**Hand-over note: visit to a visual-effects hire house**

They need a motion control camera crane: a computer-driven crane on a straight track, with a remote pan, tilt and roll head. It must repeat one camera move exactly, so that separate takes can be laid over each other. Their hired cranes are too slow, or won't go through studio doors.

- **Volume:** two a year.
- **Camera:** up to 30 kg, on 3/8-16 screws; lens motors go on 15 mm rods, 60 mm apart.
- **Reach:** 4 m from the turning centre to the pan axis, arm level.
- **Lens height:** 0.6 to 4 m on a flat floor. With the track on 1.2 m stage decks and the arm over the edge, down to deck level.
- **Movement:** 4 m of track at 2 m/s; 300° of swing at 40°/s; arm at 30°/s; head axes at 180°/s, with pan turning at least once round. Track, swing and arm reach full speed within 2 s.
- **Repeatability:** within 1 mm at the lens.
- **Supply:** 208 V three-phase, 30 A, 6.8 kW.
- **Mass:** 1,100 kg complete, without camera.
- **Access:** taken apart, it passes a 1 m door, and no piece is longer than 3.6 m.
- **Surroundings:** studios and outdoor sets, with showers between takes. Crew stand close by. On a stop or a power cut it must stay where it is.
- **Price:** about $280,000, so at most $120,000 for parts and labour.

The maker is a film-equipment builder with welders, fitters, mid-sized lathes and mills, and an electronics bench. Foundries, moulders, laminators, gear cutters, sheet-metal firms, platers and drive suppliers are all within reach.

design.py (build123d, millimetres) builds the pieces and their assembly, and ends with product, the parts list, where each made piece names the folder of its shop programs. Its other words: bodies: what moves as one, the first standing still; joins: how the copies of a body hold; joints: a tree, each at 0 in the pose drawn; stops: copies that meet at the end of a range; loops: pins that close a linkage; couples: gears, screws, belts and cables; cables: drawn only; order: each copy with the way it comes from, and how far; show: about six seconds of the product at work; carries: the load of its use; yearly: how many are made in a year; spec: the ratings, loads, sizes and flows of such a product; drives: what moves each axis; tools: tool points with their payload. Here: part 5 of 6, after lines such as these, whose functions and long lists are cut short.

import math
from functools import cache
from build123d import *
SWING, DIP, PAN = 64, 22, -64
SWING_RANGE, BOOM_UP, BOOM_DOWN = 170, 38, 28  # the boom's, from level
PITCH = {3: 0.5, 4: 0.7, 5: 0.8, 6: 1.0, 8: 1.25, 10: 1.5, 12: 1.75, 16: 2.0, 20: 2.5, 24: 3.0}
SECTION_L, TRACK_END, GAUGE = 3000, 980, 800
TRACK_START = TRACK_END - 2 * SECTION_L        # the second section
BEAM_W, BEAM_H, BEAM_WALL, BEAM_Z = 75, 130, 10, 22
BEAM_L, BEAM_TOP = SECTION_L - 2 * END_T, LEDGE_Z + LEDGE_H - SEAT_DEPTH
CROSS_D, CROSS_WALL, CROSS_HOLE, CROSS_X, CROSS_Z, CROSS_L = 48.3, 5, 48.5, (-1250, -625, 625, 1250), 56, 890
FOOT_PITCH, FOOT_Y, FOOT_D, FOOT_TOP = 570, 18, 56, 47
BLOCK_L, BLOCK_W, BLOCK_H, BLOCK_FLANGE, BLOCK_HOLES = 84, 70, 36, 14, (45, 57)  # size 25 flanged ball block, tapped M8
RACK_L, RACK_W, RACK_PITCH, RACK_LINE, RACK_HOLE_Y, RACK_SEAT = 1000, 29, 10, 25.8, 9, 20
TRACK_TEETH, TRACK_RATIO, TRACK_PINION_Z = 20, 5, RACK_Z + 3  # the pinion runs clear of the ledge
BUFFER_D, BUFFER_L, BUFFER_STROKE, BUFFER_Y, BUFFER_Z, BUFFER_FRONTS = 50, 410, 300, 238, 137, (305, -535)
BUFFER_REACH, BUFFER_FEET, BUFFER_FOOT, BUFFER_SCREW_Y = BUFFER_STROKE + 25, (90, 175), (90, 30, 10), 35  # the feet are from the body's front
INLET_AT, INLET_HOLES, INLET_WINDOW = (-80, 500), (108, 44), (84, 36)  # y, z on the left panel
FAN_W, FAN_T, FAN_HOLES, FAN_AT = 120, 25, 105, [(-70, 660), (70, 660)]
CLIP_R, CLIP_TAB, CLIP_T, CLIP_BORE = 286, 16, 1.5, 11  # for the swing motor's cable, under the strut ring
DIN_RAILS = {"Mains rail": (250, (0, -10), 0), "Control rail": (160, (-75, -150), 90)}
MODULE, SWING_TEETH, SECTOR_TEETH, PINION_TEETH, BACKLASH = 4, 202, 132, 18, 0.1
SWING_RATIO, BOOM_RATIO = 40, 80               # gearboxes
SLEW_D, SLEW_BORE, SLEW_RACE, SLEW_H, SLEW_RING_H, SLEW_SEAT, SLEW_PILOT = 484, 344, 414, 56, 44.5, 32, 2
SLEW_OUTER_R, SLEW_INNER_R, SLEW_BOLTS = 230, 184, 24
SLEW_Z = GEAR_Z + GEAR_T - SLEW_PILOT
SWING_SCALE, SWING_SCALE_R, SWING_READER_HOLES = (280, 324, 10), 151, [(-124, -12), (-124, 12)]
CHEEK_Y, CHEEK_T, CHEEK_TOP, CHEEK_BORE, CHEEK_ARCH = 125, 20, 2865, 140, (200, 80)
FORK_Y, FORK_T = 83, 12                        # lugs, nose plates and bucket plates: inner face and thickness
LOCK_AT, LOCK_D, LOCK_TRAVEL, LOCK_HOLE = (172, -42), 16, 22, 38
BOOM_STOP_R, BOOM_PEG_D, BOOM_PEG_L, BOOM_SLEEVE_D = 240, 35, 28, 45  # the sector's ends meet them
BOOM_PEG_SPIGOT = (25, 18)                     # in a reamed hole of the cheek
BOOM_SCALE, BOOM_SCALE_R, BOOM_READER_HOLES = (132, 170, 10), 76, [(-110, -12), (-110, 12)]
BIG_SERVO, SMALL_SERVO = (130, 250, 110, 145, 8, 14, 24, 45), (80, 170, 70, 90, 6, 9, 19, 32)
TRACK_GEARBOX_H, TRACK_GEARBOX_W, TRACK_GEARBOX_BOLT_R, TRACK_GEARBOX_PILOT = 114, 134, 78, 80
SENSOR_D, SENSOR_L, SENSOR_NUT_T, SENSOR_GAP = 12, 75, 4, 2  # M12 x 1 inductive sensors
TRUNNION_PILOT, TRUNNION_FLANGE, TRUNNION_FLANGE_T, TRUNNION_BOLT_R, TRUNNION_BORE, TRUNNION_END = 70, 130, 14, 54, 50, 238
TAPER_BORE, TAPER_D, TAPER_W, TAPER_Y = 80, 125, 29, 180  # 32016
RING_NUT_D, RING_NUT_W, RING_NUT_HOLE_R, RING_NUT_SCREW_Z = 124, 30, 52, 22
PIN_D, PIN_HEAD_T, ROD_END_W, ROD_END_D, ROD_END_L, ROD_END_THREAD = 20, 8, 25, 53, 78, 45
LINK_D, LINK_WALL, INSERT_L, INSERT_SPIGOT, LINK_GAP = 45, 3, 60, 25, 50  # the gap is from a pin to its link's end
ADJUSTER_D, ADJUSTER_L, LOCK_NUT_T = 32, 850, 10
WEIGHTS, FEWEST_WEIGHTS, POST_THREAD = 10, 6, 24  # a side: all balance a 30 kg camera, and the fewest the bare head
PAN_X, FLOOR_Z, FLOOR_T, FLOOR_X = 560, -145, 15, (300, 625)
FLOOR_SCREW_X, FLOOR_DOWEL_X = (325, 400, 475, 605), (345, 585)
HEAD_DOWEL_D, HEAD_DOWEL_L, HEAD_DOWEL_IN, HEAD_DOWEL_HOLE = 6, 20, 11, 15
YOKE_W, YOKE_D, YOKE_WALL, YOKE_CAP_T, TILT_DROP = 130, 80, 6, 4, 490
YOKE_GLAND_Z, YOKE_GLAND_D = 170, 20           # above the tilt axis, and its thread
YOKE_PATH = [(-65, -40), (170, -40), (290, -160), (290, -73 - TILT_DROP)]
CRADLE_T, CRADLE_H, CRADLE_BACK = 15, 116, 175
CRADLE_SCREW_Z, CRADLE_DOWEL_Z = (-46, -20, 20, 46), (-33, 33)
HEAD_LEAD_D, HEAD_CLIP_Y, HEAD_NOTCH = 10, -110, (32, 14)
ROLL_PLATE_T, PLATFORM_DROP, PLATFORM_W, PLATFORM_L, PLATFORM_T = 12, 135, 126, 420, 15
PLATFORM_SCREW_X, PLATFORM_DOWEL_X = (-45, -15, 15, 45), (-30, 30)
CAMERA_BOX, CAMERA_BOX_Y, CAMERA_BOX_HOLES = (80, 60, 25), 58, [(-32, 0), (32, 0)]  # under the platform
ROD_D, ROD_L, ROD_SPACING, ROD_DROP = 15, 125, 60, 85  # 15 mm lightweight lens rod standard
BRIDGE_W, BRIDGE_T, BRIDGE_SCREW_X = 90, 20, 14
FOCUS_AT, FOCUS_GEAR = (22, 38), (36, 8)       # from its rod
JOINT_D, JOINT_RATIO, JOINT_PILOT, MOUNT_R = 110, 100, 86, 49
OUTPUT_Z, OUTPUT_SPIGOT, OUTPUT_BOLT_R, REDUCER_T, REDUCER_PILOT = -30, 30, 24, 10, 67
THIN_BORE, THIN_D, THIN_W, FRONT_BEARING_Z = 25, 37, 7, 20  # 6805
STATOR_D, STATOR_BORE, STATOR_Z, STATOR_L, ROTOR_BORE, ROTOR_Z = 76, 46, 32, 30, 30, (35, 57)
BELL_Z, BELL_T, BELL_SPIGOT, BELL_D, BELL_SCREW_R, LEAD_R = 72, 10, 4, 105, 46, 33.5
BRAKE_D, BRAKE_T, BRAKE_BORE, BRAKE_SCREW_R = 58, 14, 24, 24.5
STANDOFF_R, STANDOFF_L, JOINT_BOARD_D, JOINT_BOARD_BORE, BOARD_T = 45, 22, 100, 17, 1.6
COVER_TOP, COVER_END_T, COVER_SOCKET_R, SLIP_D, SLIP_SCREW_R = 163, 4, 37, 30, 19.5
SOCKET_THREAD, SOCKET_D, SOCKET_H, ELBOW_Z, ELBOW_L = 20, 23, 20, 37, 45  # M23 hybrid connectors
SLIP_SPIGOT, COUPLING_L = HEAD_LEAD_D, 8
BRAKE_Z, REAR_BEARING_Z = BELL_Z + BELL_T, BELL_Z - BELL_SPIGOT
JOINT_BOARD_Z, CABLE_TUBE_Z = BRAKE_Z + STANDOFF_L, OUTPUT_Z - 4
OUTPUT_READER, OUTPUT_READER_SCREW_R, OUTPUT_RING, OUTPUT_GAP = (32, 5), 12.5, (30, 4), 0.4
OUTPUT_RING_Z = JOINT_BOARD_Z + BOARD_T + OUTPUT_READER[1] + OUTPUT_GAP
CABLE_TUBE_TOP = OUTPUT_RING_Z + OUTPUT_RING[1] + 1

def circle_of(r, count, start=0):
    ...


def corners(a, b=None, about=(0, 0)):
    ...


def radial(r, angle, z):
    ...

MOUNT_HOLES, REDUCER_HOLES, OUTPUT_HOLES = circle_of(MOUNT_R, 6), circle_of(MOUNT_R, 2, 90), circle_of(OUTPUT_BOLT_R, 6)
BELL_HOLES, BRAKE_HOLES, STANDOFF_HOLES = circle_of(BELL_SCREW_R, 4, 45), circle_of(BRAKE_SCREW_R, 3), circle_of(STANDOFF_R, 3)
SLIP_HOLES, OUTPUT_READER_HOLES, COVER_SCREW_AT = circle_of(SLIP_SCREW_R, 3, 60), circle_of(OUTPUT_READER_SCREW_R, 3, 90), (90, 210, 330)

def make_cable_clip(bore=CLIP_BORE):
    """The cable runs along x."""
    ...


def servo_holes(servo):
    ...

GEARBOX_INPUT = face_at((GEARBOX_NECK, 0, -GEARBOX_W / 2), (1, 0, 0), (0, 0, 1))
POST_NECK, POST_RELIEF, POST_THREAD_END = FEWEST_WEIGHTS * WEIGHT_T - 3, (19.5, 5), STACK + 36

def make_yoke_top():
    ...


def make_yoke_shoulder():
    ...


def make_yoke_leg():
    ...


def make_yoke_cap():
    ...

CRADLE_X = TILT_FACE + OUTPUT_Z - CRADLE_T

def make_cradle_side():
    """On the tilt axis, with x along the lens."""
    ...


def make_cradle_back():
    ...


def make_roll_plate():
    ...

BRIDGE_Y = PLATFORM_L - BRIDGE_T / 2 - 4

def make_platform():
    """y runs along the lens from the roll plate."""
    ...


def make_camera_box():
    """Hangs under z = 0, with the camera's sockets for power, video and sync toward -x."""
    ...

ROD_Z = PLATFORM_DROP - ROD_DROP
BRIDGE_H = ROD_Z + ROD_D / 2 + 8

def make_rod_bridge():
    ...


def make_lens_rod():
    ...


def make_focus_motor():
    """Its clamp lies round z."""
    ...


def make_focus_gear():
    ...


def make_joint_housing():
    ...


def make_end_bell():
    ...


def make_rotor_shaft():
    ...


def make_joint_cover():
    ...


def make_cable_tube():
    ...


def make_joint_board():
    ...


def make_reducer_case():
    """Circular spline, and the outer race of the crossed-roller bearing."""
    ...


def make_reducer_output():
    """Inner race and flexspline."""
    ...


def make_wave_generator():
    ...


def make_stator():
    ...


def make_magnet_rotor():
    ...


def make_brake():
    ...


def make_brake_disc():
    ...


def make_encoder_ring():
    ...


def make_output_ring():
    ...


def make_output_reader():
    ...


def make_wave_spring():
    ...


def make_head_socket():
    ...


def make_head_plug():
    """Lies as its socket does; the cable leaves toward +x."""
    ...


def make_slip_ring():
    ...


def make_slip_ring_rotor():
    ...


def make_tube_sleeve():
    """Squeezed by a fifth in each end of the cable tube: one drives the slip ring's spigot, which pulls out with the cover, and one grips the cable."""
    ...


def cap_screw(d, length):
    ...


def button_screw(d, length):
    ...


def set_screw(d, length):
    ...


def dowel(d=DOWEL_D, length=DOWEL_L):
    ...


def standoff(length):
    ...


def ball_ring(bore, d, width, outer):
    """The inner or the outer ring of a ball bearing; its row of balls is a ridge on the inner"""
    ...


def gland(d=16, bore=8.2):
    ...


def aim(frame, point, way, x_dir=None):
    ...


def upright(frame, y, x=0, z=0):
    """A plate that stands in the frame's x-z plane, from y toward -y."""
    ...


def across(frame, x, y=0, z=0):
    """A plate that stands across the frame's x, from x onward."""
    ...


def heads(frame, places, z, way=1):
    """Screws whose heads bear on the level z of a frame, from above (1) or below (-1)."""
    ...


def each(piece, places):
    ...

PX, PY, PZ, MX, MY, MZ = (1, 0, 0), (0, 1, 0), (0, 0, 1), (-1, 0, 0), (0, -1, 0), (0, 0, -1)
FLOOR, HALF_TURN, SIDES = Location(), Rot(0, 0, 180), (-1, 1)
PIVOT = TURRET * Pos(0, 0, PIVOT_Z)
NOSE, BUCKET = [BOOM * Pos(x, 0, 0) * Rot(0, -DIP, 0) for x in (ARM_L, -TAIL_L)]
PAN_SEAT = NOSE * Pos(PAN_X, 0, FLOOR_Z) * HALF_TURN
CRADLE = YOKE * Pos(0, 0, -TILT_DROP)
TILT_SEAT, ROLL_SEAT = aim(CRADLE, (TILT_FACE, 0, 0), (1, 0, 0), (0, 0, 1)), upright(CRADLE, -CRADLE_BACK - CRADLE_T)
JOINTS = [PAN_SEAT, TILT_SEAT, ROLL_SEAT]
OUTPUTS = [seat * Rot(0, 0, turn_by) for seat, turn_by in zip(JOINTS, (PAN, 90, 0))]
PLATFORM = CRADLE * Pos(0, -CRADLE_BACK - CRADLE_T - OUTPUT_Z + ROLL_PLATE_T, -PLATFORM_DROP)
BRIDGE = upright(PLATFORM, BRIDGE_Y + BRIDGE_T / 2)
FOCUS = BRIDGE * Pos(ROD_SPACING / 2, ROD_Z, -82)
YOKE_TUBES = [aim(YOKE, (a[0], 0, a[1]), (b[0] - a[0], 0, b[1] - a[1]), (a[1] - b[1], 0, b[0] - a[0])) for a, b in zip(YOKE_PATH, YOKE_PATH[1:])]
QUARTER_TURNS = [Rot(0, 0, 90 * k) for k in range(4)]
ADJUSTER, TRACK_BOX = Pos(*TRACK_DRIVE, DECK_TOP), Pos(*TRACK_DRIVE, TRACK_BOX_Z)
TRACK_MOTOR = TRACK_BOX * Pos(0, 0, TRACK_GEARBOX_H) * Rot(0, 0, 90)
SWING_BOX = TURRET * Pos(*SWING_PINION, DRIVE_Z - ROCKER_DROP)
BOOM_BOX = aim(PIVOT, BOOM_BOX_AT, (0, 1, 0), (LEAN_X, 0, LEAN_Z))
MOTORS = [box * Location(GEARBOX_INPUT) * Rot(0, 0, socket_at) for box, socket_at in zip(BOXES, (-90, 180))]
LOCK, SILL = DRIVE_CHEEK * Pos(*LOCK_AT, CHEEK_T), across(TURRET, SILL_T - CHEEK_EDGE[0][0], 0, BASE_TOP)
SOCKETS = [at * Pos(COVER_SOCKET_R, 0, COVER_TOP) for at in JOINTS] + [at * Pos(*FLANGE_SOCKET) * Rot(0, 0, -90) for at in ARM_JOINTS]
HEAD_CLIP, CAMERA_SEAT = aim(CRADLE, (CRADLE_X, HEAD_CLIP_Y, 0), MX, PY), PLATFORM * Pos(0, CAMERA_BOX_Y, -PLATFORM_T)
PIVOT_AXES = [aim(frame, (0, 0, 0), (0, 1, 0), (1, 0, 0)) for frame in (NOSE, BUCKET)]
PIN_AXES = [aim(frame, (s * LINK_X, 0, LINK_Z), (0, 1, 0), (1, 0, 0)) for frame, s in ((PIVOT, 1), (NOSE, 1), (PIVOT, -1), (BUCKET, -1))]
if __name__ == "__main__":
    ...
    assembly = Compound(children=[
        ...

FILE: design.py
        *each(dowel(HEAD_DOWEL_D, HEAD_DOWEL_L), [aim(NOSE, (x, s * (FORK_Y - HEAD_DOWEL_IN), FLOOR_Z - FLOOR_T / 2), (0, s, 0)) for s in SIDES for x in FLOOR_DOWEL_X]),  # Floor dowel
        YOKE_TUBES[0] * make_yoke_top(),  # Yoke top-1
        YOKE_TUBES[1] * make_yoke_shoulder(),  # Yoke shoulder-1
        YOKE_TUBES[2] * make_yoke_leg(),  # Yoke leg-1
        *each(make_yoke_cap(), [YOKE_TUBES[0] * Pos(0, 0, -YOKE_CAP_T), YOKE_TUBES[2] * Pos(0, 0, math.dist(*YOKE_PATH[2:]))]),  # Yoke cap
        across(CRADLE, CRADLE_X) * make_cradle_side(),  # Cradle side-1
        upright(CRADLE, -CRADLE_BACK) * make_cradle_back(),  # Cradle back-1
        *each(cap_screw(8, 30), heads(across(CRADLE, CRADLE_X), [(-CRADLE_BACK - CRADLE_T / 2, z) for z in CRADLE_SCREW_Z], CRADLE_T)),  # Cradle screw
        *each(dowel(HEAD_DOWEL_D, HEAD_DOWEL_L), heads(across(CRADLE, CRADLE_X), [(-CRADLE_BACK - CRADLE_T / 2, z) for z in CRADLE_DOWEL_Z], -HEAD_DOWEL_IN)),  # Cradle dowel
        HEAD_CLIP * make_cable_clip(HEAD_LEAD_D),  # Head clip-1
        HEAD_CLIP * Pos(0, CLIP_TAB, CLIP_T) * button_screw(5, 10),  # Clip screw-2
        upright(PLATFORM, 0, 0, PLATFORM_DROP) * make_roll_plate(),  # Roll plate-1
        PLATFORM * Pos(0, 0, -PLATFORM_T) * make_platform(),  # Platform-1
        *each(cap_screw(8, 30), heads(upright(PLATFORM, 0), [(x, -PLATFORM_T / 2) for x in PLATFORM_SCREW_X], ROLL_PLATE_T)),  # Platform screw
        *each(dowel(HEAD_DOWEL_D, HEAD_DOWEL_L), heads(upright(PLATFORM, 0), [(x, -PLATFORM_T / 2) for x in PLATFORM_DOWEL_X], -HEAD_DOWEL_IN)),  # Platform dowel
        CAMERA_SEAT * make_camera_box(),  # Camera box-1
        *each(cap_screw(4, 35), heads(CAMERA_SEAT, CAMERA_BOX_HOLES, -CAMERA_BOX[2], -1)),  # Camera box screw
        BRIDGE * make_rod_bridge(),  # Rod bridge-1
        *each(cap_screw(6, 25), heads(PLATFORM, [(s * BRIDGE_SCREW_X, BRIDGE_Y) for s in SIDES], -PLATFORM_T, -1)),  # Bridge screw
        *each(make_lens_rod(), [BRIDGE * Pos(s * ROD_SPACING / 2, ROD_Z, BRIDGE_T - ROD_L) for s in SIDES]),  # Lens rod
        *each(set_screw(6, 8), [PLATFORM * Pos(s * ROD_SPACING / 2, BRIDGE_Y, BRIDGE_H) for s in SIDES]),  # Rod screw
        FOCUS * make_focus_motor(),  # Focus motor-1
        FOCUS * Pos(*FOCUS_AT) * make_focus_gear(),  # Focus gear-1

        *each(make_joint_housing(), JOINTS),  # Joint housing
        *each(ball_ring(THIN_BORE, THIN_D, THIN_W, True), [at * Pos(0, 0, z) for at in JOINTS for z in (FRONT_BEARING_Z, REAR_BEARING_Z)]),  # Rotor outer ring
        *each(ball_ring(THIN_BORE, THIN_D, THIN_W, False), [at * Pos(0, 0, z) for at in JOINTS for z in (FRONT_BEARING_Z, REAR_BEARING_Z)]),  # Rotor inner ring
        *each(make_stator(), [at * Pos(0, 0, STATOR_Z) for at in JOINTS]),  # Stator
        *each(make_magnet_rotor(), [at * Pos(0, 0, ROTOR_Z[0]) for at in JOINTS]),  # Magnet rotor
        *each(make_rotor_shaft(), JOINTS),  # Rotor shaft
        *each(make_wave_spring(), [at * Pos(0, 0, REAR_BEARING_Z + THIN_W) for at in JOINTS]),  # Wave spring
        *each(make_end_bell(), JOINTS),  # End bell
        *each(cap_screw(4, 20), [p for at in JOINTS for p in heads(at, BELL_HOLES, BRAKE_Z)]),  # Bell screw
        *each(make_brake(), [at * Pos(0, 0, BRAKE_Z) for at in JOINTS]),  # Brake
        *each(make_brake_disc(), [at * Pos(0, 0, BRAKE_Z) for at in JOINTS]),  # Brake disc
        *each(cap_screw(3, 20), [p for at in JOINTS for p in heads(at, BRAKE_HOLES, BRAKE_Z + BRAKE_T)]),  # Brake screw
        *each(make_encoder_ring(), [at * Pos(0, 0, BRAKE_Z + BRAKE_T + 1) for at in JOINTS]),  # Encoder ring
        *each(standoff(STANDOFF_L), [p for at in JOINTS for p in heads(at, STANDOFF_HOLES, BRAKE_Z)]),  # Long standoff
        *each(make_joint_board(), [at * Pos(0, 0, JOINT_BOARD_Z) for at in JOINTS]),  # Joint board
        *each(button_screw(3, 6), [p for at in JOINTS for p in heads(at, STANDOFF_HOLES, JOINT_BOARD_Z + BOARD_T)]),  # Joint board screw
        *each(make_reducer_case(), JOINTS),  # Reducer case
        *each(make_reducer_output(), OUTPUTS),  # Reducer output
        *each(make_wave_generator(), JOINTS),  # Wave generator
        *each(cap_screw(4, 12), [p for at in JOINTS for p in heads(at, REDUCER_HOLES, 4.5, -1)]),  # Reducer screw
        *each(make_cable_tube(), [at * Pos(0, 0, CABLE_TUBE_Z) for at in JOINTS]),  # Cable tube
        *each(make_output_reader(), [at * Pos(0, 0, JOINT_BOARD_Z + BOARD_T) for at in JOINTS]),  # Output reader
        *each(button_screw(3, 6), [p for at in JOINTS for p in heads(at, OUTPUT_READER_HOLES, JOINT_BOARD_Z, -1)]),  # Output reader screw
        *each(make_output_ring(), [at * Pos(0, 0, OUTPUT_RING_Z) for at in JOINTS]),  # Output ring
        *each(make_tube_sleeve(), [at * Pos(0, 0, CABLE_TUBE_TOP) for at in JOINTS]),  # Slip coupling
        *each(make_tube_sleeve(), [at * Pos(0, 0, CABLE_TUBE_Z + COUPLING_L) for at in JOINTS]),  # Cable bush
        *each(make_joint_cover(), JOINTS),  # Joint cover

        *each(button_screw(3, 8), [at * Location(radial(JOINT_D / 2, a, BELL_Z + BELL_T / 2)) for at in JOINTS for a in COVER_SCREW_AT]),  # Cover screw
        *each(make_slip_ring(), JOINTS),  # Slip ring
        *each(make_slip_ring_rotor(), JOINTS),  # Slip ring rotor
        *each(button_screw(3, 8), [p for at in JOINTS for p in heads(at, SLIP_HOLES, COVER_TOP + 3)]),  # Slip ring screw
        *each(make_head_socket(), SOCKETS),  # Head socket
        *each(make_head_plug(), SOCKETS),  # Head plug
        across(CRADLE, YOKE_PATH[2][0] + YOKE_D / 2, 0, YOKE_GLAND_Z) * gland(YOKE_GLAND_D, HEAD_LEAD_D + 0.5),  # Yoke gland-1
        *each(cap_screw(5, 35), heads(PAN_SEAT, MOUNT_HOLES, -FLOOR_T, -1) + heads(ROLL_SEAT, MOUNT_HOLES, -CRADLE_T, -1)),  # Long mount screw
        *each(cap_screw(5, 25), heads(TILT_SEAT, MOUNT_HOLES, -YOKE_WALL, -1)),  # Short mount screw
        *each(cap_screw(6, 16), heads(OUTPUTS[0], OUTPUT_HOLES, OUTPUT_Z - YOKE_WALL, -1)),  # Short output screw
        *each(cap_screw(6, 25), [p for at, t in zip(OUTPUTS[1:], (CRADLE_T, ROLL_PLATE_T)) for p in heads(at, OUTPUT_HOLES, OUTPUT_Z - t, -1)]),  # Long output screw
    ])


# ---------------------------------------------------------------- materials and bought parts
BLACK, SLATE, STEEL_GREY, GREY, PALE, ARM_GREY = "#121317 paint", "#272a35 paint", "#4b5062 paint", "#585d63 paint", "#84919f paint", "#414857 paint"
ALU, SHEET, STEEL, FRAME_STEEL, ALLOY = "aluminium 6061-T6", "aluminium 5052-H32", "mild steel S235", "structural steel S355", "alloy steel 42CrMo4"
MADE = [
    (ALU, BLACK, "Track beam, Cross tube, End plate, Nose link, Tail link, Link insert"),
    (ALU, GREY, "Deck, Outrigger, Post, Cabinet top, Lintel, Strut ring, Front strut, Side strut, Front rung, Side rung, Left corner rung, Right corner rung"),
    (SHEET, GREY, "Column, Louvre panel, Inlet panel, Fan panel"),
    (SHEET, PALE, "Outrigger cap"),
    (SHEET, "aluminium", "Tray"),
    (ALU, SLATE, "Riser foot, Riser head, Yoke top, Yoke shoulder, Yoke leg, Yoke cap"),
    (SHEET, SLATE, "Riser shell, Foot band, Head band"),
    (ALLOY, "#26272c paint", "Swing gear"),
    (ALU, STEEL_GREY, "Turret base, Kerb, Drive cheek, Sensor cheek, Cheek tie, Sill, Link lug, Hub side, Far hub side, Hub top, Hub bottom, Hub back"),
    (SHEET, STEEL_GREY, "Skirt, Dome"),
    (FRAME_STEEL, STEEL_GREY, "Drive arm"),
    (ALU, PALE, "Tapped flange, Plain flange, Extension side, Extension frame, Extension web"),
    (ALU, ARM_GREY, "Arm side, Arm top, Arm bottom, Arm chin, Root bulkhead, Tip bulkhead, Nose bulkhead, Nose doubler, Root strap, Top strap, Nose tube"),
    (ALU, "#414857 anodised aluminium", "Nose plate, Nose floor"),
    (ALU, "#1c1d21 anodised aluminium", "Rack ledge, Track drive plate, Drive block, Drive plate, Bearing housing, Cradle side, Cradle back, Roll plate, Platform, Rod bridge, Joint housing, End bell, Joint cover"),
    (ALU, "anodised aluminium", "Link adjuster, Cable tube"),
    (FRAME_STEEL, BLACK, "Tail root, Tail frame, Tail end, Inner top chord, Outer top chord, Inner low chord, Outer low chord, Tail diagonal, Tail fork, Tail tube, Weight post"),
    (STEEL, BLACK, "Bucket plate, Bucket back, Tower back"),
    (STEEL, "zinc steel", "Limit flag, Reverse flag, Home flag, Swing target, Boom target, Weight"),
    (FRAME_STEEL, "zinc steel", "Stop plate, Boom peg"),
    (FRAME_STEEL, "#26272c paint", "Swing rocker, Boom rocker, Spring anchor"),
    (ALLOY, "blackened steel", "Pinion, Sector, Trunnion, Rotor shaft"),
    (ALLOY, "zinc steel", "Link pin"),
    ("steel C45", "zinc steel", "Link spacer"),
    ("stainless steel 303", "stainless steel", "Axle, Axle spacer, Axle washer, Rocker sleeve"),
    ("stainless steel 304", "stainless steel", "Lens rod"),
    ("brass C360", "brass", "Ring nut"),
    ("ABS", "#101114 plastic", "Pod cover"),
    ("FR4", "green", "Joint board"),
    ("phosphor bronze", "bronze", "Thrust washer"),
]
STANDARD = {
    "ISO4762 M3x20": "Brake screw", "ISO4762 M4x12": "Reducer screw", "ISO4762 M4x20": "Swing scale screw, Boom scale screw, Bell screw",
    "ISO4762 M4x30": "Boom reader screw", "ISO4762 M4x35": "Swing reader screw, Camera box screw, Fan screw",
    "ISO4762 M5x12": "Earth screw", "ISO4762 M5x14": "Cap screw", "ISO4762 M5x25": "Short mount screw",
    "ISO4762 M5x35": "Long mount screw", "ISO4762 M5x40": "Junction screw, Limit box screw", "ISO4762 M6x16": "Short output screw", "ISO4762 M6x20": "Axis motor screw",
    "ISO4762 M6x25": "Bridge screw, Long output screw, Boom target screw", "ISO4762 M6x45": "Rail screw",
    "ISO4762 M8x12": "Sill screw", "ISO4762 M8x40": "Block screw", "ISO4762 M8x45": "Rocker screw",
    "ISO4762 M8x25": "Floor screw, Buffer screw", "ISO4762 M8x30": "Rack screw, Track gearbox screw, Track motor screw, Housing bolt, Cradle screw, Platform screw", "ISO4762 M8x35": "Anchor screw", "ISO4762 M8x130": "Gearbox screw",
    "ISO4762 M10x30": "Arm bolt, Trunnion bolt", "ISO4762 M10x40": "Track drive screw", "ISO4762 M10x70": "Spring screw", "ISO4762 M12x30": "Sector bolt, Tail bolt",
    "ISO4762 M12x35": "Riser bolt", "ISO4762 M12x45": "Turret bolt, Drive arm bolt", "ISO4762 M12x60": "Track bolt", "ISO4762 M12x70": "Slewing bolt", "ISO4762 M12x100": "Drive bolt", "ISO4762 M16x45": "Peg screw",
    "ISO7380 M3x6": "Joint board screw, Output reader screw", "ISO7380 M3x8": "Cover screw, Slip ring screw", "ISO7380 M4x8": "Plug screw",
    "ISO7380 M4x6": "Unit screw", "ISO7380 M4x12": "Corner screw", "ISO7380 M5x10": "Panel screw, Dome screw, Clip screw", "ISO7380 M6x16": "Tray screw",
    "ISO7380 M5x12": "Earth stud", "ISO7380 M8x12": "Flag screw", "ISO7380 M8x30": "Swing target screw", "ISO7380 M6x12": "Pod screw",
    "ISO4026 M6x8": "Pinion screw, Rod screw", "ISO2338 6x20": "Floor dowel, Cradle dowel, Platform dowel",
    "ISO2338 10x24": "Track dowel, Track drive dowel, Column dowel, Drive arm dowel, Drive dowel, Sector dowel, Arm dowel, Tail dowel",
    "ISO4032 M12": "Track nut", "ISO4035 M20": "Link nut",
    "ISO7040 M5": "Earth nut", "ISO7040 M16": "Pin nut", "ISO7040 M20": "Large nut", "ISO7040 M24": "Weight nut",
    "ISO7089 M8": "Gearbox washer", "ISO7089 M10": "Track drive washer", "ISO7089 M12": "Drive washer, Drive arm washer", "ISO7089 M16": "Pin washer", "ISO7089 M20": "Large washer", "ISO7089 M24": "Weight washer",
    "ROD M20x80": "Link stud", "GLAND M16": "Roof gland",
    "BEARING 6205": "Pivot outer ring, Pivot inner ring", "BEARING 6805": "Rotor outer ring, Rotor inner ring",
}


def thread(d, places, z0, z1, male=False, pitch=None, face=Plane.XY):
    ends = lambda x, y: [list(face.from_local_coords((x, y, z))) for z in (z0, z1)]
    return [{"male": male, "d": d, "pitch": pitch or PITCH[d], **dict(zip(("from", "to"), ends(x, y)))} for x, y in places]


def bought(name, finish, grams, threads=(), **more):
    return {"bought": name, "finish": finish, "grams": grams, "threads": list(threads), **more}


def angle_gearbox(axis, ratio):
    name = f"right-angle planetary gearbox size 110, {ratio}:1, 260 N m, 520 N m peak, 1 arcmin"
    motor_threads = thread(6, servo_holes(SMALL_SERVO), 0, -16, face=GEARBOX_INPUT)
    return {f"{axis} gearbox": bought(name, "#1d1e22 paint", 6500, motor_threads), f"{axis} gearbox output": bought(name, "steel", 2200), f"{axis} gearbox input": bought(name, "steel", 600)}


CENTRE = [(0, 0)]
GUIDE, RACK_SET = "profile rail guide size 25 with wipers, preloaded", "rack and pinion set, 10 mm pitch, hardened and ground"
TRACK_GEARBOX, SLEWING = f"planetary gearbox size 115, {TRACK_RATIO}:1, 3 arcmin", "crossed-roller slewing ring 344 x 484 x 56, sealed and preloaded"
BIG_MOTOR = "servo motor 130 frame, 208 V 3 kW, 9.5 N m, 3000 rpm, with 12 N m spring brake and absolute encoder"
SMALL_MOTOR = "servo motor 80 frame, 208 V 1 kW, 3.2 N m, 3000 rpm, with 4.5 N m spring brake and absolute encoder"
REDUCER = f"strain wave reducer size 25, {JOINT_RATIO}:1, 67 N m, 157 N m peak, with sealed crossed-roller bearing"
FRAMELESS, SPRING_BRAKE = "frameless motor 76 x 30, 48 V 300 W, 0.95 N m, 2.8 N m peak", "spring-applied brake 58 mm, 24 V 7 W, 1.5 N m"
SLIP_RING, LENS_MOTOR = "capsule slip ring 30 mm, 2 x 30 A, 2 x 10 A, 6 x 2 A and one HD-SDI line", "lens servo actuator 48 V 20 W with encoder, CAN driver and 15 mm rod clamp"
RING_ENCODER = "inductive absolute ring encoder 15 x 32, 17 bits, 3.3 V, SPI"
HYBRID = "M23 hybrid connector, keyed, 2 x 30 A, 2 x 10 A, 6 signal pins and one coax, with crimp contacts"
PLUNGER, ROD_END, TAPER = "index plunger, hardened 16 mm pin, M24 x 2, with rest position", "rod end 20 mm, male M20, maintenance-free", "taper roller bearing 32016, 80 x 125 x 29"
SENSOR = bought("inductive sensor M12 x 1, 24 V", "nickel", 30, thread(12, CENTRE, 0, SENSOR_L - 12, True, 1))
SAFE_SENSOR = SENSOR | {"bought": "inductive safety sensor M12 x 1, 24 V, two self-testing outputs, PL d"}
SENSOR_NUT = bought("lock nut M12 x 1", "nickel", 4, thread(SENSOR_D, CENTRE, 0, SENSOR_NUT_T, pitch=1))
TUBE_SLEEVE = bought("silicone sleeve 10 x 13 x 8", "black rubber", 0.5, material="silicone")
THIN_NUT = bought("lock nut M22 x 1.5", "nickel", 8, thread(22, CENTRE, 0, 6, pitch=1.5))
LAMP_THREAD, PANEL_THREAD = thread(22, CENTRE, 0, -20, True, 1.5), thread(22, CENTRE, 0, -24, True, 1.5)
BOUGHT = {
    "Foot": bought("levelling foot 56 mm with fixing lug and non-slip rubber sole, M12, with lock nut", "zinc steel", 160, thread(12, CENTRE, BEAM_Z, FOOT_TOP, True)),
    "Rail": bought(GUIDE, "steel", 9600), "Ball block": bought(GUIDE, "steel", 590, thread(8, corners(*BLOCK_HOLES), BLOCK_H, BLOCK_H - BLOCK_FLANGE)),
    "Rail stop": bought("clamp-on end stop for a size 25 profile rail, with two screws", "blackened steel", 190),
    "Rack": bought(RACK_SET, "blackened steel", 5600), "Track pinion": bought(RACK_SET, "steel", 590),
    "Track buffer": bought(f"long-stroke hydraulic buffer on feet, {BUFFER_STROKE} mm stroke, 1300 J, orificed for 4.8 kN with 520 kg at 2 m/s", "blackened steel", 4800),
    "Access cap": bought("ribbed cap for a 15 mm hole", "#585d63 plastic", 1, material="LDPE"),
    "Panel seal": bought("closed-cell EPDM foam strip 20 x 3, self-adhesive", "black rubber", 3, material="foam"),
    "Fan hood": bought("rain hood with filter mat for a 120 mm vent, IP55", "#1d1e22 paint", 260, thread(4, corners(FAN_HOLES), 0, 10)),
    "Yoke gland": bought("cable gland M20 x 1.5 for 7 to 13 mm cable", "nickel", 35, thread(YOKE_GLAND_D, CENTRE, 0, -8, True, 1.5)),
    "Peg washer": bought("heavy washer DIN 7349, 17 x 40 x 6", "zinc steel", 48),
    "Rocker pin": bought("hardened dowel pin ISO 8734, 20 m6 x 40", "steel", 98),
    "Swing spring": bought("pack of 20 disc springs 20 x 10.2 x 0.9 in series, free length 29, 1.0 kN at 21", "blackened steel", 33),
    "Boom spring": bought("pack of 15 disc springs 20 x 10.2 x 1.25 in series, free length 26.3, 2.3 kN at 21", "blackened steel", 34),
    "Swing peg": bought("hardened dowel pin ISO 8734, 25 m6 x 70", "steel", 268),
    "Swing buffer": bought("polyurethane sleeve 40 x 45 for a 25 mm pin, 90 Shore A", "black rubber", 42, material="TPU"),
    "Boom buffer": bought("polyurethane sleeve 45 x 28 for a 35 mm pin, 90 Shore A", "black rubber", 22, material="TPU"),
    "Grommet": bought("open grommet 22 mm, for a 32 mm hole in 3 mm sheet", "black rubber", 6, material="rubber EPDM"),
    "Lead grommet": bought("slit slide-in grommet for three 4 mm cables and 2 mm sheet", "black rubber", 8, material="rubber EPDM"),
    "Cable clip": bought("rubber-lined P-clip for 11 mm cable, M5", "zinc steel", 8), "Head clip": bought("rubber-lined P-clip for 10 mm cable, M5", "zinc steel", 6),
    "Ring nut screw": bought("set screw M6 x 20 with a brass tip", "blackened steel", 3, thread(6, CENTRE, 0, -20, True)),
    "Track sensor": SENSOR, "Turret sensor": SAFE_SENSOR, "Track sensor nut": SENSOR_NUT, "Turret sensor nut": SENSOR_NUT,
    "Track gearbox": bought(TRACK_GEARBOX, "#1d1e22 paint", 4600, thread(8, servo_holes(BIG_SERVO), TRACK_GEARBOX_H, TRACK_GEARBOX_H - 22)),
    "Track gearbox output": bought(TRACK_GEARBOX, "steel", 1500), "Track gearbox input": bought(TRACK_GEARBOX, "steel", 600),
    "Track motor": bought(BIG_MOTOR, "#1d1e22 paint", 9500), "Track motor rotor": bought(BIG_MOTOR, "steel", 3000),
    **angle_gearbox("Swing", SWING_RATIO), **angle_gearbox("Boom", BOOM_RATIO),
    "Axis motor": bought(SMALL_MOTOR, "#1d1e22 paint", 3000), "Axis motor rotor": bought(SMALL_MOTOR, "steel", 900),
    "Track amplifier": bought("servo amplifier 208 V 3 kW, 17 A, 45 A peak, with DC link terminals, braking chopper, brake output and safe stop SS1", "#d9d9d4 plastic", 2900),
    "Axis amplifier": bought("servo amplifier 208 V 1 kW, 6 A, 18 A peak, with DC link terminals, safe brake output, safe stop SS1 and safely limited speed with a watched ramp", "#d9d9d4 plastic", 1600),
    "Head supply": bought("power supply 208 V to 48 V 1500 W, with regeneration clamp", "aluminium", 3000),
    "Braking resistor": bought("braking resistor 20 ohm 500 W with thermal cut-out", "aluminium", 900),
    **{name: bought(f"top-hat rail 35 x 7.5 to EN 60715, {length} long", "zinc steel", round(0.33 * length)) for name, (length, _, _) in DIN_RAILS.items()},
    "Breaker": bought("circuit breaker with residual-current trip, type B, 32 A, 30 mA, clips on DIN rail", "#e8e8e4 plastic", 520),
    "Contactor": bought("contactor, three poles, 32 A, 24 V coil, with mirror contact, clips on DIN rail", "#5b5e63 plastic", 530),
    "Fuse holder": bought("fuse holder, three poles, with 20 A fuses, clips on DIN rail", "#e8e8e4 plastic", 210),
    "Logic supply": bought("power supply 208 V to 24 V 240 W, with input fuse, clips on DIN rail", "aluminium", 620),
    "Safety relay": bought("safety relay 24 V, PL e, two channels with cross-fault test, four two-channel limit inputs, monitored reset, feedback loop, force-guided instant and delayed contacts, clips on DIN rail", "#e3c21a plastic", 330),
    "Terminal block": bought("terminal block with fused 24 V ways and earth ways, clips on DIN rail", "#8d9096 plastic", 120),
    "Head interface": bought("fieldbus to CAN gateway 24 V with 120 ohm terminator, camera sync output, video feed-through and 30 A terminals, clips on DIN rail", "#5b5e63 plastic", 240),
    "Camera box": bought("camera breakout box with fused 24 V 4 A, HD-SDI, sync and lens sockets, and a 120 ohm CAN terminator", "#1d1e22 paint", 170),
    "Head socket": bought(f"panel socket M20 x 1.5 of an {HYBRID}", "nickel", 45, thread(SOCKET_THREAD, CENTRE, 0, -8, True, 1.5) + thread(SOCKET_D, CENTRE, 4, SOCKET_H, True, 1)),
    "Head plug": bought(f"angled plug of an {HYBRID}", "nickel", 110, thread(SOCKET_D, CENTRE, 6, SOCKET_H, pitch=1)),
    "Long standoff": bought("hexagon standoff M3 x 22, male and female", "brass", 4, thread(3, CENTRE, 0, -6, True) + thread(3, CENTRE, STANDOFF_L, STANDOFF_L - 7)),
    "Bundle plug": bought("heavy-duty connector, 4 x 40 A with earth, 24 signal pins and two coax, keyed, with strain relief", "#2a2b2f paint", 900, thread(4, corners(*INLET_HOLES), 0, 8)),
    "Stop button": bought("emergency stop button 22 mm, two break contacts, 24 V", "#c8201a plastic", 60, PANEL_THREAD),
    "Motor gland": bought("cable gland M22 x 1.5 for 10 to 14 mm cable", "nickel", 45, PANEL_THREAD),
    "Earth lock washer": bought("serrated lock washer M5", "zinc steel", 0.3), "Earth lug": bought("ring terminal M5 for 6 mm2", "tin", 2),
    "Pod washer": bought("large washer ISO 7093, 6.4 x 18 x 1.6", "blackened steel", 3), "Tube plug": bought("ribbed plug for 48.3 mm pipe", "black plastic", 12, material="HDPE"),
    "Panel nut": THIN_NUT, "Lamp nut": THIN_NUT,
    "Fan": bought("fan 120 x 25, 24 V 4 W", "black plastic", 160),
    "Slewing outer ring": bought(SLEWING, "steel", 15000),
    "Slewing inner ring": bought(SLEWING, "steel", 13000, thread(12, circle_of(SLEW_INNER_R, SLEW_BOLTS), SLEW_H, SLEW_H - 24)),
    "Swing scale": bought("magnetic encoder scale ring 280 mm", "stainless steel", 1500), "Boom scale": bought("magnetic encoder scale ring 170 mm", "stainless steel", 650),
    "Swing reader": bought("absolute encoder read head 24 V for a 2 mm gap, tall", "black plastic", 90, thread(4, SWING_READER_HOLES, 0, 12)),
    "Boom reader": bought("absolute encoder read head 24 V for a 2 mm gap", "black plastic", 70, thread(4, BOOM_READER_HOLES, 0, 12)),
    "Junction box": bought("fieldbus box with twelve M12 sockets, 24 V", "#d8b21c plastic", 320),
    "Limit box": bought("passive distributor with four M12 sockets for safety sensors, 24 V, and a twelve-core lead", "#d8b21c plastic", 140),
    "Lock body": bought(PLUNGER, "steel", 420, thread(24, CENTRE, 0, -CHEEK_T, True, 2)), "Lock pin": bought(PLUNGER, "#a81f35 plastic", 260),
    "Run lamp": bought("signal lamp 46 mm, green LED, 24 V 1 W", "#2fae6a plastic", 45, LAMP_THREAD),
    "Warning lamp": bought("signal lamp 46 mm, amber LED, 24 V 1 W", "#f0703c plastic", 45, LAMP_THREAD),
    "Lamp bezel": bought("rubber collar 45 x 56 x 12", "black rubber", 9, material="rubber EPDM"),
    "Lip seal": bought("radial shaft seal 85 x 110 x 12", "black rubber", 60, material="rubber NBR"),
    "Outer seal": bought("radial shaft seal 100 x 125 x 12", "black rubber", 70, material="rubber NBR"),
    "Taper cup": bought(TAPER, "steel", 430), "Taper cone": bought(TAPER, "steel", 840),
    "Rod end": bought(ROD_END, "zinc steel", 280, thread(20, CENTRE, ROD_END_L - ROD_END_THREAD - 2, ROD_END_L, True, face=Plane.YZ)), "Rod end ball": bought(ROD_END, "steel", 80),
    "Focus motor": bought(LENS_MOTOR, "#1d1e22 paint", 230), "Focus gear": bought(LENS_MOTOR, "steel", 40),
    "Stator": bought(FRAMELESS, "copper", 520), "Magnet rotor": bought(FRAMELESS, "steel", 140),
    "Brake": bought(SPRING_BRAKE, "zinc steel", 190), "Brake disc": bought(SPRING_BRAKE, "steel", 35),
    "Encoder ring": bought("magnetic encoder ring 22 x 36 x 4", "blackened steel", 15),
    "Output reader": bought(f"stator of an {RING_ENCODER}", "black plastic", 8, thread(3, OUTPUT_READER_HOLES, 0, OUTPUT_READER[1])), "Output ring": bought(f"target ring of an {RING_ENCODER}", "green", 4),
    "Wave spring": bought("wave washer for a 37 mm bearing, 0.4 thick, 60 N at 2 mm", "steel", 1, material="spring steel", flexible=True),
    "Reducer case": bought(REDUCER, "blackened steel", 850), "Wave generator": bought(REDUCER, "steel", 170),
    "Reducer output": bought(REDUCER, "steel", 520, thread(6, OUTPUT_HOLES, OUTPUT_Z, OUTPUT_Z + 14)),
    "Slip ring": bought(SLIP_RING, "black plastic", 70), "Slip ring rotor": bought(SLIP_RING, "brass", 10),
    "Slip coupling": TUBE_SLEEVE, "Cable bush": TUBE_SLEEVE,
}
PIECES = {name: {"folder": name.lower().replace(" ", "_"), "material": material, "finish": finish} for material, finish, names in MADE for name in names.split(", ")}
PIECES |= {name: {"bought": standard} for standard, names in STANDARD.items() for name in names.split(", ")} | BOUGHT
PIECES["Trunnion"]["threads"] = thread(TAPER_BORE, CENTRE, TAPER_Y + TAPER_W, TRUNNION_END, True, 2)
PIECES["Weight post"]["threads"] = thread(POST_THREAD, CENTRE, POST_NECK + POST_RELIEF[1], POST_THREAD_END, True)
PIECES["Boom peg"]["threads"] = thread(16, CENTRE, -BOOM_PEG_SPIGOT[1], BOOM_PEG_L)
PIECES["Output reader screw"]["finish"] = "stainless steel"
PIECES["Link insert"]["threads"] = thread(20, CENTRE, 0, INSERT_L)
PIECES["Link adjuster"]["threads"] = thread(20, CENTRE, 0, ROD_END_THREAD) + thread(20, CENTRE, ADJUSTER_L, ADJUSTER_L - ROD_END_THREAD)
PIECES["Ring nut"]["threads"] = thread(TAPER_BORE, CENTRE, 0, RING_NUT_W, pitch=2)


# ---------------------------------------------------------------- product
def copies(names, k=0):
    """'Deck, Post*4' names Deck-1 and Post-1 to Post-4; with k, the set of each that comes k sets later."""
    found = []
    for name, _, count in (entry.partition("*") for entry in names.split(", ")):
        found += [f"{name}-{k * int(count or 1) + n + 1}" for n in range(int(count or 1))]
    return found


def point(frame, at=(0, 0, 0)):
    return [round(v, 4) for v in (frame * Pos(*at)).position]


def way(frame, local):
    return [round(v, 7) for v in (frame * Pos(*local)).position - frame.position]


HEAD_AXES, HEAD_LINKS = ("pan", "tilt", "roll"), ("nose", "yoke", "cradle", "platform")

# What moves as one
PEDESTAL = "Deck, Outrigger*2, Post*4, Cabinet top, Lintel*4, Column, Strut ring, Front strut*4, Side strut*4, Front rung*2, Side rung*2, Left corner rung*2, Right corner rung*2"
TRAY_UNITS, MAINS_MODULES, CONTROL_MODULES = "Track amplifier, Axis amplifier*2, Head supply, Braking resistor", "Breaker, Contactor*2, Fuse holder", "Logic supply, Safety relay, Terminal block, Head interface"
JOINT_FIXED = ("Joint housing, Rotor outer ring*2, Stator, Wave spring, End bell, Bell screw*4, Brake, Brake screw*3, Long standoff*3, Joint board, Joint board screw*3, Reducer case, "
               "Output reader, Output reader screw*3, Reducer screw*2, Joint cover, Cover screw*3, Slip ring, Slip ring screw*3, Head socket, Head plug")
JOINT_ROTOR, JOINT_OUTPUT = "Rotor shaft, Rotor inner ring*2, Magnet rotor, Brake disc, Encoder ring, Wave generator", "Reducer output, Cable tube, Output ring, Cable bush, Slip coupling, Slip ring rotor"
PIN_SET, AXLE_SET = "Link pin, Link spacer*2, Pin washer, Pin nut, Rod end ball", "Axle, Axle spacer, Axle washer*2, Pivot inner ring*2, Large washer, Large nut"
LINK_SET = "Rod end*2, Link nut*2, Link insert*2"
BODIES = {
    "track": copies("Track beam*4"),
    "carriage": copies(f"{PEDESTAL}, Cable clip, Clip screw, Outrigger cap*4, Cap screw*8, Corner screw*16, Ball block*4, Block screw*16, Access cap*16, Track buffer*4, Buffer screw*16, "
                       "Track sensor*3, Track sensor nut*3, Track drive plate, Track drive dowel, Track drive washer*3, Track drive screw*3, Track gearbox, Track gearbox screw*4, Track motor, Track motor screw*4, "
                       f"Tray, Tray screw*4, {TRAY_UNITS}, Mains rail, {MAINS_MODULES}, Control rail, {CONTROL_MODULES}, Unit screw*14, "
                       "Earth lock washer*6, Earth lug*6, Earth screw*2, Earth stud*6, Earth nut*7, Roof gland*2, Panel seal*4, Fan hood*2, Foot band, Head band, "
                       "Louvre panel*2, Lead grommet, Inlet panel, Fan panel, Panel screw*24, Bundle plug, Plug screw*4, Stop button, Motor gland*2, Panel nut*3, Fan*2, Fan screw*8, Riser foot, Riser shell, Riser head, "
                       "Column dowel*4, Riser bolt*16, Swing gear, Slewing outer ring, Slewing bolt*24, Swing scale, Swing scale screw*3, Swing peg, Swing buffer, Swing target, Swing target screw*2") + ["Motor gland-4", "Motor gland-5"],
    "track pinion": copies("Track gearbox output, Track pinion"),
    "track rotor": copies("Track gearbox input, Track motor rotor"),
    "turret": copies("Turret base, Kerb, Skirt, Drive cheek, Sensor cheek, Cheek tie, Sill, Sill screw*3, Link lug*2, Slewing inner ring, Turret bolt*20, Swing reader, Swing reader screw*2, Turret sensor*6, Turret sensor nut*6, "
                     "Junction box, Junction screw*2, Limit box, Limit box screw*2, Drive arm, Drive arm dowel*2, Drive arm washer*4, Drive arm bolt*4, "
                     "Drive block, Drive plate, Drive dowel*4, Drive washer*4, Drive bolt*4, Swing rocker, Boom rocker, Rocker pin*2, "
                     "Thrust washer*12, Rocker sleeve*6, Rocker screw*6, Spring anchor*2, Anchor screw*4, Swing spring, Boom spring, Spring screw*2, Swing gearbox, Boom gearbox, Gearbox washer*8, Gearbox screw*8, Axis motor*2, Axis motor screw*8, "
                     "Boom peg*2, Boom buffer*2, Peg washer*2, Peg screw*2, Boom reader, Boom reader screw*2, Lock body, Dome, Dome screw*8, Run lamp*2, Warning lamp, Lamp bezel*3, Lamp nut*3, "
                     "Bearing housing*2, Housing bolt*12, Lip seal*2, Outer seal*2, Taper cup*2") + ["Motor gland-3"] + copies(PIN_SET) + copies(PIN_SET, 2),
    **{f"{axis.lower()} pinion": copies(f"{axis} gearbox output") + copies("Pinion, Pinion screw", k) for k, axis in enumerate(("Swing", "Boom"))},
    **{f"{axis.lower()} rotor": copies(f"{axis} gearbox input") + copies("Axis motor rotor", k) for k, axis in enumerate(("Swing", "Boom"))},
    "lock pin": copies("Lock pin"),
    "boom": copies("Hub side, Far hub side, Hub top, Hub bottom, Hub back, Tapped flange*2, Plain flange*2, Arm dowel*4, Arm bolt*16, Sector, Sector dowel*2, Sector bolt*6, Boom scale, Boom scale screw*3, "
                   "Trunnion*2, Trunnion bolt*12, Taper cone*2, Ring nut*2, Ring nut screw*2, Extension side*2, Extension frame*2, Extension web*2, Arm side*2, Arm top, Arm bottom, "
                   "Arm chin, Root bulkhead, Tip bulkhead, Nose bulkhead, Nose doubler*2, Root strap*2, Top strap*2, Nose tube, Tail root, Tail frame, Tail end, Inner top chord*2, Outer top chord*2, Inner low chord*2, "
                   "Outer low chord*2, Tail diagonal*2, Tail fork*2, Tail tube, Tail bolt*8, Tail dowel*2, Pivot outer ring*4, Boom target, Boom target screw*2, Grommet")
            + copies("Head socket, Head plug", 3) + copies("Head socket, Head plug", 4),
    "nose link": copies(f"Nose link, Link adjuster, Link stud, {LINK_SET}"),
    "tail link": copies("Tail link") + copies(LINK_SET, 1),
    "bucket": copies(f"Bucket plate*2, Bucket back, Tower back, Weight post*4, Weight*{2 * WEIGHTS}, Weight washer*4, Weight nut*4, Pod cover*2, Pod washer*4, Pod screw*4")
              + copies(AXLE_SET, 1) + copies(PIN_SET, 3),
    "nose": copies(f"Nose plate*2, Nose floor, Floor dowel*4, Floor screw*8, Long mount screw*6, {AXLE_SET}, {JOINT_FIXED}") + copies(PIN_SET, 1),
    "yoke": copies(f"Yoke top, Yoke shoulder, Yoke leg, Yoke cap*2, Yoke gland, Short output screw*6, Short mount screw*6, {JOINT_OUTPUT}") + copies(JOINT_FIXED, 1),
    "cradle": copies("Cradle side, Cradle back, Cradle dowel*2, Cradle screw*4, Head clip, Long output screw*6") + copies(f"{JOINT_OUTPUT}, Long mount screw*6, Clip screw", 1) + copies(JOINT_FIXED, 2),
    "platform": copies("Roll plate, Platform, Platform dowel*2, Platform screw*4, Camera box, Camera box screw*2, Rod bridge, Bridge screw*2, Lens rod*2, Rod screw*2, Focus motor") + copies("Long output screw*6", 1) + copies(JOINT_OUTPUT, 2),
    **{f"{axis} rotor": copies(JOINT_ROTOR, k) for k, axis in enumerate(HEAD_AXES)},
    "focus gear": copies("Focus gear"),
}


def joined(how, names, others, k=0):
    """Each of names to each of others."""
    return [[a, b, how] for a in copies(names, k) for b in copies(others, k)]


def paired(how, names, others, k=0):
    """The first of names to the first of others, and so on."""
    return [[a, b, how] for a, b in zip(copies(names, k), copies(others, k))]


# Aluminium is TIG welded, steel MAG welded; glue is a retaining compound, and under the ledges a levelling epoxy. Screws without a lock nut are set with medium threadlocker.
JOINS = [
    *[join for k in range(4) for join in joined("weld", "Track beam", "End plate*2", k) + joined("glue", "Track beam", "Rack ledge*3", k)],
    *[join for k in range(2) for join in joined("weld", "Track beam*2", "Cross tube*4", k)],
    *[[plug, f"Cross tube-{k // 8 * 4 + k % 4 + 1}", "press"] for k, plug in enumerate(copies("Tube plug*16"))], *paired("clamp", "Rail stop*4", "Rail*4"),
    *[join for k in range(2) for join in joined("press", "Outrigger", "Access cap*8", k)], ["Deck-1", "Track drive dowel-1", "press"],
    *joined("weld", "Cabinet top", "Lintel*4"), *paired("weld", "Post*4", "Lintel*4"), *paired("glue", "Lintel*4", "Panel seal*4"),
    *joined("press", "Nose floor", "Floor dowel*4"), *joined("press", "Cradle back", "Cradle dowel*2"), *joined("press", "Platform", "Platform dowel*2"),
    ["Track dowel-1", "End plate-1", "press"], ["Track dowel-2", "End plate-4", "press"],
    *joined("weld", "Deck", "Outrigger*2, Front strut*4, Side strut*4"), *joined("weld", "Strut ring", "Column, Front strut*4, Side strut*4"),
    *joined("weld", "Cabinet top", "Post*4, Column"), *[[f"Post-{n}", f"Outrigger-{m}", "weld"] for n, m in ((1, 1), (2, 2), (3, 2), (4, 1))],
    *[[f"{rung}-{k + 1}", strut, "weld"] for rung, ends in (("Front rung", ("Front strut-1, Front strut-2", "Front strut-3, Front strut-4")),
                                                           ("Side rung", ("Side strut-1, Side strut-4", "Side strut-2, Side strut-3")),
                                                           ("Left corner rung", ("Front strut-1, Side strut-1", "Front strut-3, Side strut-3")),
                                                           ("Right corner rung", ("Front strut-2, Side strut-2", "Front strut-4, Side strut-4")))
      for k in range(2) for strut in ends[k].split(", ")],
    *joined("weld", "Riser shell", "Riser foot, Riser head, Foot band, Head band"), *joined("press", "Strut ring", "Column dowel*2"), *[["Riser head-1", pin, "press"] for pin in copies("Column dowel*2", 1)],
    *paired("press", "Track gearbox input, Swing gearbox input, Boom gearbox input", "Track motor rotor, Axis motor rotor*2"), ["Track pinion-1", "Track gearbox output-1", "press"],
    *joined("press", "Swing peg", "Swing gear, Swing buffer"), *paired("press", "Boom peg*2", "Boom buffer*2"), ["Grommet-1", "Arm top-1", "snap"],
    *joined("snap", MAINS_MODULES, "Mains rail"), *joined("snap", CONTROL_MODULES, "Control rail"),
    *joined("press", "Drive block", "Drive dowel*4"), *paired("press", "Drive plate, Drive cheek", "Rocker pin*2"), *joined("press", "Hub side", "Sector dowel*2"), *joined("press", "Hub back", "Tail dowel*2"),
    *joined("press", "Drive arm", "Drive arm dowel*2"), *joined("weld", "Turret base", "Kerb, Skirt, Drive cheek, Sensor cheek"), *joined("weld", "Cheek tie", "Drive cheek, Sensor cheek, Link lug*2"),
    *joined("weld", "Sill", "Turret base, Drive cheek, Sensor cheek"), *paired("press", "Run lamp*2, Warning lamp", "Lamp bezel*3"),
    *[join for k in range(2) for join in joined("press", "Bearing housing", "Lip seal, Outer seal, Taper cup", k) + joined("press", "Tapped flange", "Arm dowel*2", k)],
    *joined("weld", "Hub side, Far hub side", "Hub top, Hub bottom, Hub back, Tapped flange"),
    *joined("weld", "Extension side*2", "Extension web*2, Plain flange"), *paired("weld", "Extension side*2", "Extension frame*2"),
    *[["Tapped flange-2", side, "weld"] for side in copies("Extension side*2")], *[["Plain flange-2", side, "weld"] for side in copies("Arm side*2")],
    *joined("weld", "Arm side*2", "Arm top, Arm bottom, Arm chin, Nose bulkhead, Nose tube"), *joined("weld", "Nose tube", "Nose doubler*2"), *joined("weld", "Nose bulkhead", "Arm top, Arm chin"),
    *[join for plates in ("Root strap*2", "Top strap*2", "Nose doubler*2") for join in paired("weld", "Arm side*2", plates)],
    *joined("weld", "Arm side, Arm top, Arm bottom", "Root bulkhead, Tip bulkhead"),
    *joined("weld", "Tail root", "Inner top chord*2, Inner low chord*2, Tail diagonal*2"), *joined("weld", "Tail end", "Outer top chord*2, Outer low chord*2, Tail fork*2"),
    *joined("weld", "Tail frame", "Inner top chord*2, Inner low chord*2, Tail diagonal*2, Outer top chord*2, Outer low chord*2"), *joined("weld", "Tail tube", "Tail fork*2"),
    *joined("press", "Nose tube", "Pivot outer ring*2"), *[["Tail tube-1", ring, "press"] for ring in copies("Pivot outer ring*2", 1)],
    *joined("weld", "Nose link", "Link insert*2"), *[["Tail link-1", insert, "weld"] for insert in copies("Link insert*2", 1)],
    *joined("weld", "Bucket plate*2", "Bucket back, Tower back"), *[join for k in range(2) for join in joined("weld", "Bucket plate", "Weight post*2", k)],
    *joined("weld", "Yoke shoulder", "Yoke top, Yoke leg"), *paired("weld", "Yoke top, Yoke leg", "Yoke cap*2"), ["Focus motor-1", "Lens rod-2", "clamp"],
    *[join for k in range(3) for join in (
        [f"Joint housing-{k + 1}", f"Rotor outer ring-{2 * k + 1}", "glue"], *joined("press", "Rotor shaft", "Rotor inner ring*2, Wave generator", k),
        *joined("glue", "Rotor shaft", "Magnet rotor, Brake disc, Encoder ring", k), *joined("glue", "Joint housing", "Stator", k),
        *joined("glue", "Cable tube", "Reducer output, Output ring", k), *joined("press", "Slip coupling", "Cable tube, Slip ring rotor", k), *joined("press", "Cable bush", "Cable tube", k))],
]


def hinge(name, on, moves, frame, axis=PZ, **more):
    return {"name": name, "type": "hinge", "on": on, "moves": moves, "at": point(frame), "axis": way(frame, axis), **more}


# From buffer to buffer; their stroke lies beyond, with the blocks on the rails and the pinion in the rack
TRACK_RANGE = [TRACK_START + BUFFER_REACH - BUFFER_FRONTS[1], TRACK_END - BUFFER_REACH - BUFFER_FRONTS[0]]
AXES = [
    {"name": "track", "type": "slide", "on": "track", "moves": "carriage", "at": [0, 0, BEAM_TOP], "axis": list(PX), "range": TRACK_RANGE},
    hinge("track pinion", "carriage", "track pinion", TRACK_BOX), hinge("track rotor", "carriage", "track rotor", TRACK_MOTOR),
    hinge("swing", "carriage", "turret", Pos(0, 0, SLEW_Z + SLEW_H / 2), range=[-SWING_RANGE, SWING_RANGE]),
    hinge("swing pinion", "turret", "swing pinion", SWING_BOX), hinge("swing rotor", "turret", "swing rotor", MOTORS[0]),
    hinge("boom", "turret", "boom", PIVOT, PY, range=[-BOOM_UP - DIP, BOOM_DOWN - DIP]),
    hinge("boom pinion", "turret", "boom pinion", BOOM_BOX), hinge("boom rotor", "turret", "boom rotor", MOTORS[1]),
    {"name": "lock", "type": "slide", "on": "turret", "moves": "lock pin", "at": point(LOCK), "axis": way(LOCK, MZ), "range": [0, LOCK_TRAVEL], "after": {"boom": -DIP},
     "holds_by": copies("Lock body, Lock pin")},
    hinge("nose", "boom", "nose", PIVOT_AXES[0]), hinge("bucket", "boom", "bucket", PIVOT_AXES[1]),
    hinge("nose link", "turret", "nose link", PIN_AXES[0]), hinge("tail link", "turret", "tail link", PIN_AXES[2]),
    # The slip rings let the head turn without end; the ranges are the controller's
    *[hinge(axis, *HEAD_LINKS[k:k + 2], JOINTS[k], range=[-limit, limit]) for k, (axis, limit) in enumerate(zip(HEAD_AXES, (360, 360, 180)))],
    *[hinge(f"{axis} rotor", HEAD_LINKS[k], f"{axis} rotor", JOINTS[k]) for k, axis in enumerate(HEAD_AXES)],
    hinge("focus", "platform", "focus gear", FOCUS * Pos(*FOCUS_AT)),
]
COUPLES = [
    {"follows": "track pinion", "drive": "track", "ratio": -360 / (TRACK_TEETH * RACK_PITCH), "between": ["Track pinion-1", "Rack-2"], "unit": True},
    {"follows": "swing pinion", "drive": "swing", "ratio": SWING_TEETH / PINION_TEETH, "between": ["Pinion-1", "Swing gear-1"]},
    {"follows": "boom pinion", "drive": "boom", "ratio": -SECTOR_TEETH / PINION_TEETH, "between": ["Pinion-2", "Sector-1"]},
    *[{"follows": f"{axis.lower()} rotor", "drive": f"{axis.lower()} pinion", "ratio": ratio, "between": copies(f"{axis} gearbox input, {axis} gearbox output"), "unit": True}
      for axis, ratio in (("Track", TRACK_RATIO), ("Swing", SWING_RATIO), ("Boom", BOOM_RATIO))],
    *[{"follows": f"{axis} rotor", "drive": axis, "ratio": -JOINT_RATIO, "between": copies("Wave generator, Reducer output", k), "unit": True} for k, axis in enumerate(HEAD_AXES)],
]
# Motor torque x ratios x efficiency; the peaks are the amplifiers' current limits, set to what the gearing bears
DRIVES = [
    {"joint": "track", "by": copies("Track motor, Track motor rotor"), "rated": 1400, "peak": 3000, "speed": 2000, "brake": True},
    {"joint": "swing", "by": copies("Axis motor, Axis motor rotor"), "rated": 1250, "peak": 3000, "speed": 40, "brake": True},
    {"joint": "boom", "by": copies("Axis motor, Axis motor rotor", 1), "rated": 1650, "peak": 3200, "speed": 30, "brake": True},
    *[{"joint": axis, "by": copies("Stator, Magnet rotor", k), "rated": 67, "peak": 150, "speed": 180, "brake": True} for k, axis in enumerate(HEAD_AXES)],
    {"joint": "focus", "by": copies("Focus motor, Focus gear"), "rated": 1, "peak": 2, "speed": 720, "brake": False},
]


# Order of assembly
def put(names, frame=FLOOR, local=PZ, travel=120, k=0):
    named = [names] if names[0] == "@" else copies(names, k) if isinstance(names, str) else names
    return {"put": named, "from": way(frame, local), "travel": travel}


def put_by(named, frame, *moves):
    return {"put": named, "path": [way(frame, move) for move in moves]}

def put_each(names, frames, local=PZ, travel=120, first=0):
    """One set of names on each frame in turn."""
    return [put(names, frame, local, travel, first + k) for k, frame in enumerate(frames)]


def group(name, steps, frame=FLOOR, local=PZ, travel=300):
    return [{"group": name, "steps": steps}, put(f"@{name}", frame, local, travel)]


def track_section(k):
    racks, ledges = copies("Rack*3", k), copies("Rack ledge*6", k)
    frame = [put("Track beam*2", k=k), put("Cross tube*4", FLOOR, MY, CROSS_L + 20, k), put("End plate*4", travel=200, k=k), *[put(ledges[n::3]) for n in range(3)]]
    return [*frame, put("Foot*12", FLOOR, MZ, 60, k), put("Rail*2", k=k), put("Rail screw*100", k=k), put(racks[::2]), put(racks[1:2]), put("Rack screw*24", k=k),
            put("Tube plug*4", FLOOR, MY, 40, 2 * k), put("Tube plug*4", FLOOR, PY, 40, 2 * k + 1)]


def rung_steps(name, rung):
    normals = Vector(rung[2]), Vector(rung[3])
    side = normals[0].cross(normals[1]).normalized()
    return put_each(name, QUARTER_TURNS[::2], side * math.copysign(1, side.dot(Vector(rung[0].X, rung[0].Y))), 80)


def head_joint(k):
    """The bearings are pressed on by their inner rings. Slip ring and socket go into the cover first; its lead to the board is long enough to be plugged before it closes."""
    seat, axis = JOINTS[k], HEAD_AXES[k]
    up = lambda names, travel=120: put(names, seat, PZ, travel, k)
    front, rear = [copies("Rotor outer ring, Rotor inner ring", 2 * k + n) for n in range(2)]
    rotor = [put("Rotor shaft", seat, k=k), put("Magnet rotor", seat, MZ, 80, k), put(front, seat, MZ, 60), put(rear, seat)]
    board = [up("Joint board"), up("Output reader"), put("Output reader screw*3", seat, MZ, 30, k)]
    cover = [up("Joint cover"), up("Slip ring, Slip ring rotor"), up("Slip ring screw*3"), up("Head socket")]
    return [up("Joint housing"), up("Stator"), *group(f"{axis} rotor", rotor, seat), up("Wave spring"), up("End bell"), up("Bell screw*4"),
            up("Brake, Brake disc"), up("Brake screw*3"), up("Encoder ring"), up("Long standoff*3"), *group(f"{axis} board", board, seat), up("Joint board screw*3"),
            put("Reducer case, Reducer output, Wave generator", seat, MZ, 80, k), put("Reducer screw*2", seat, MZ, 80, k), put("Cable tube", seat, MZ, 180, k),
            put("Cable bush", seat, MZ, 30, k), up("Output ring"), up("Slip coupling"), *group(f"{axis} cover", cover, seat),
            *put_each("Cover screw", [seat * Rot(0, 0, a) for a in COVER_SCREW_AT], PX, 30, 3 * k)]
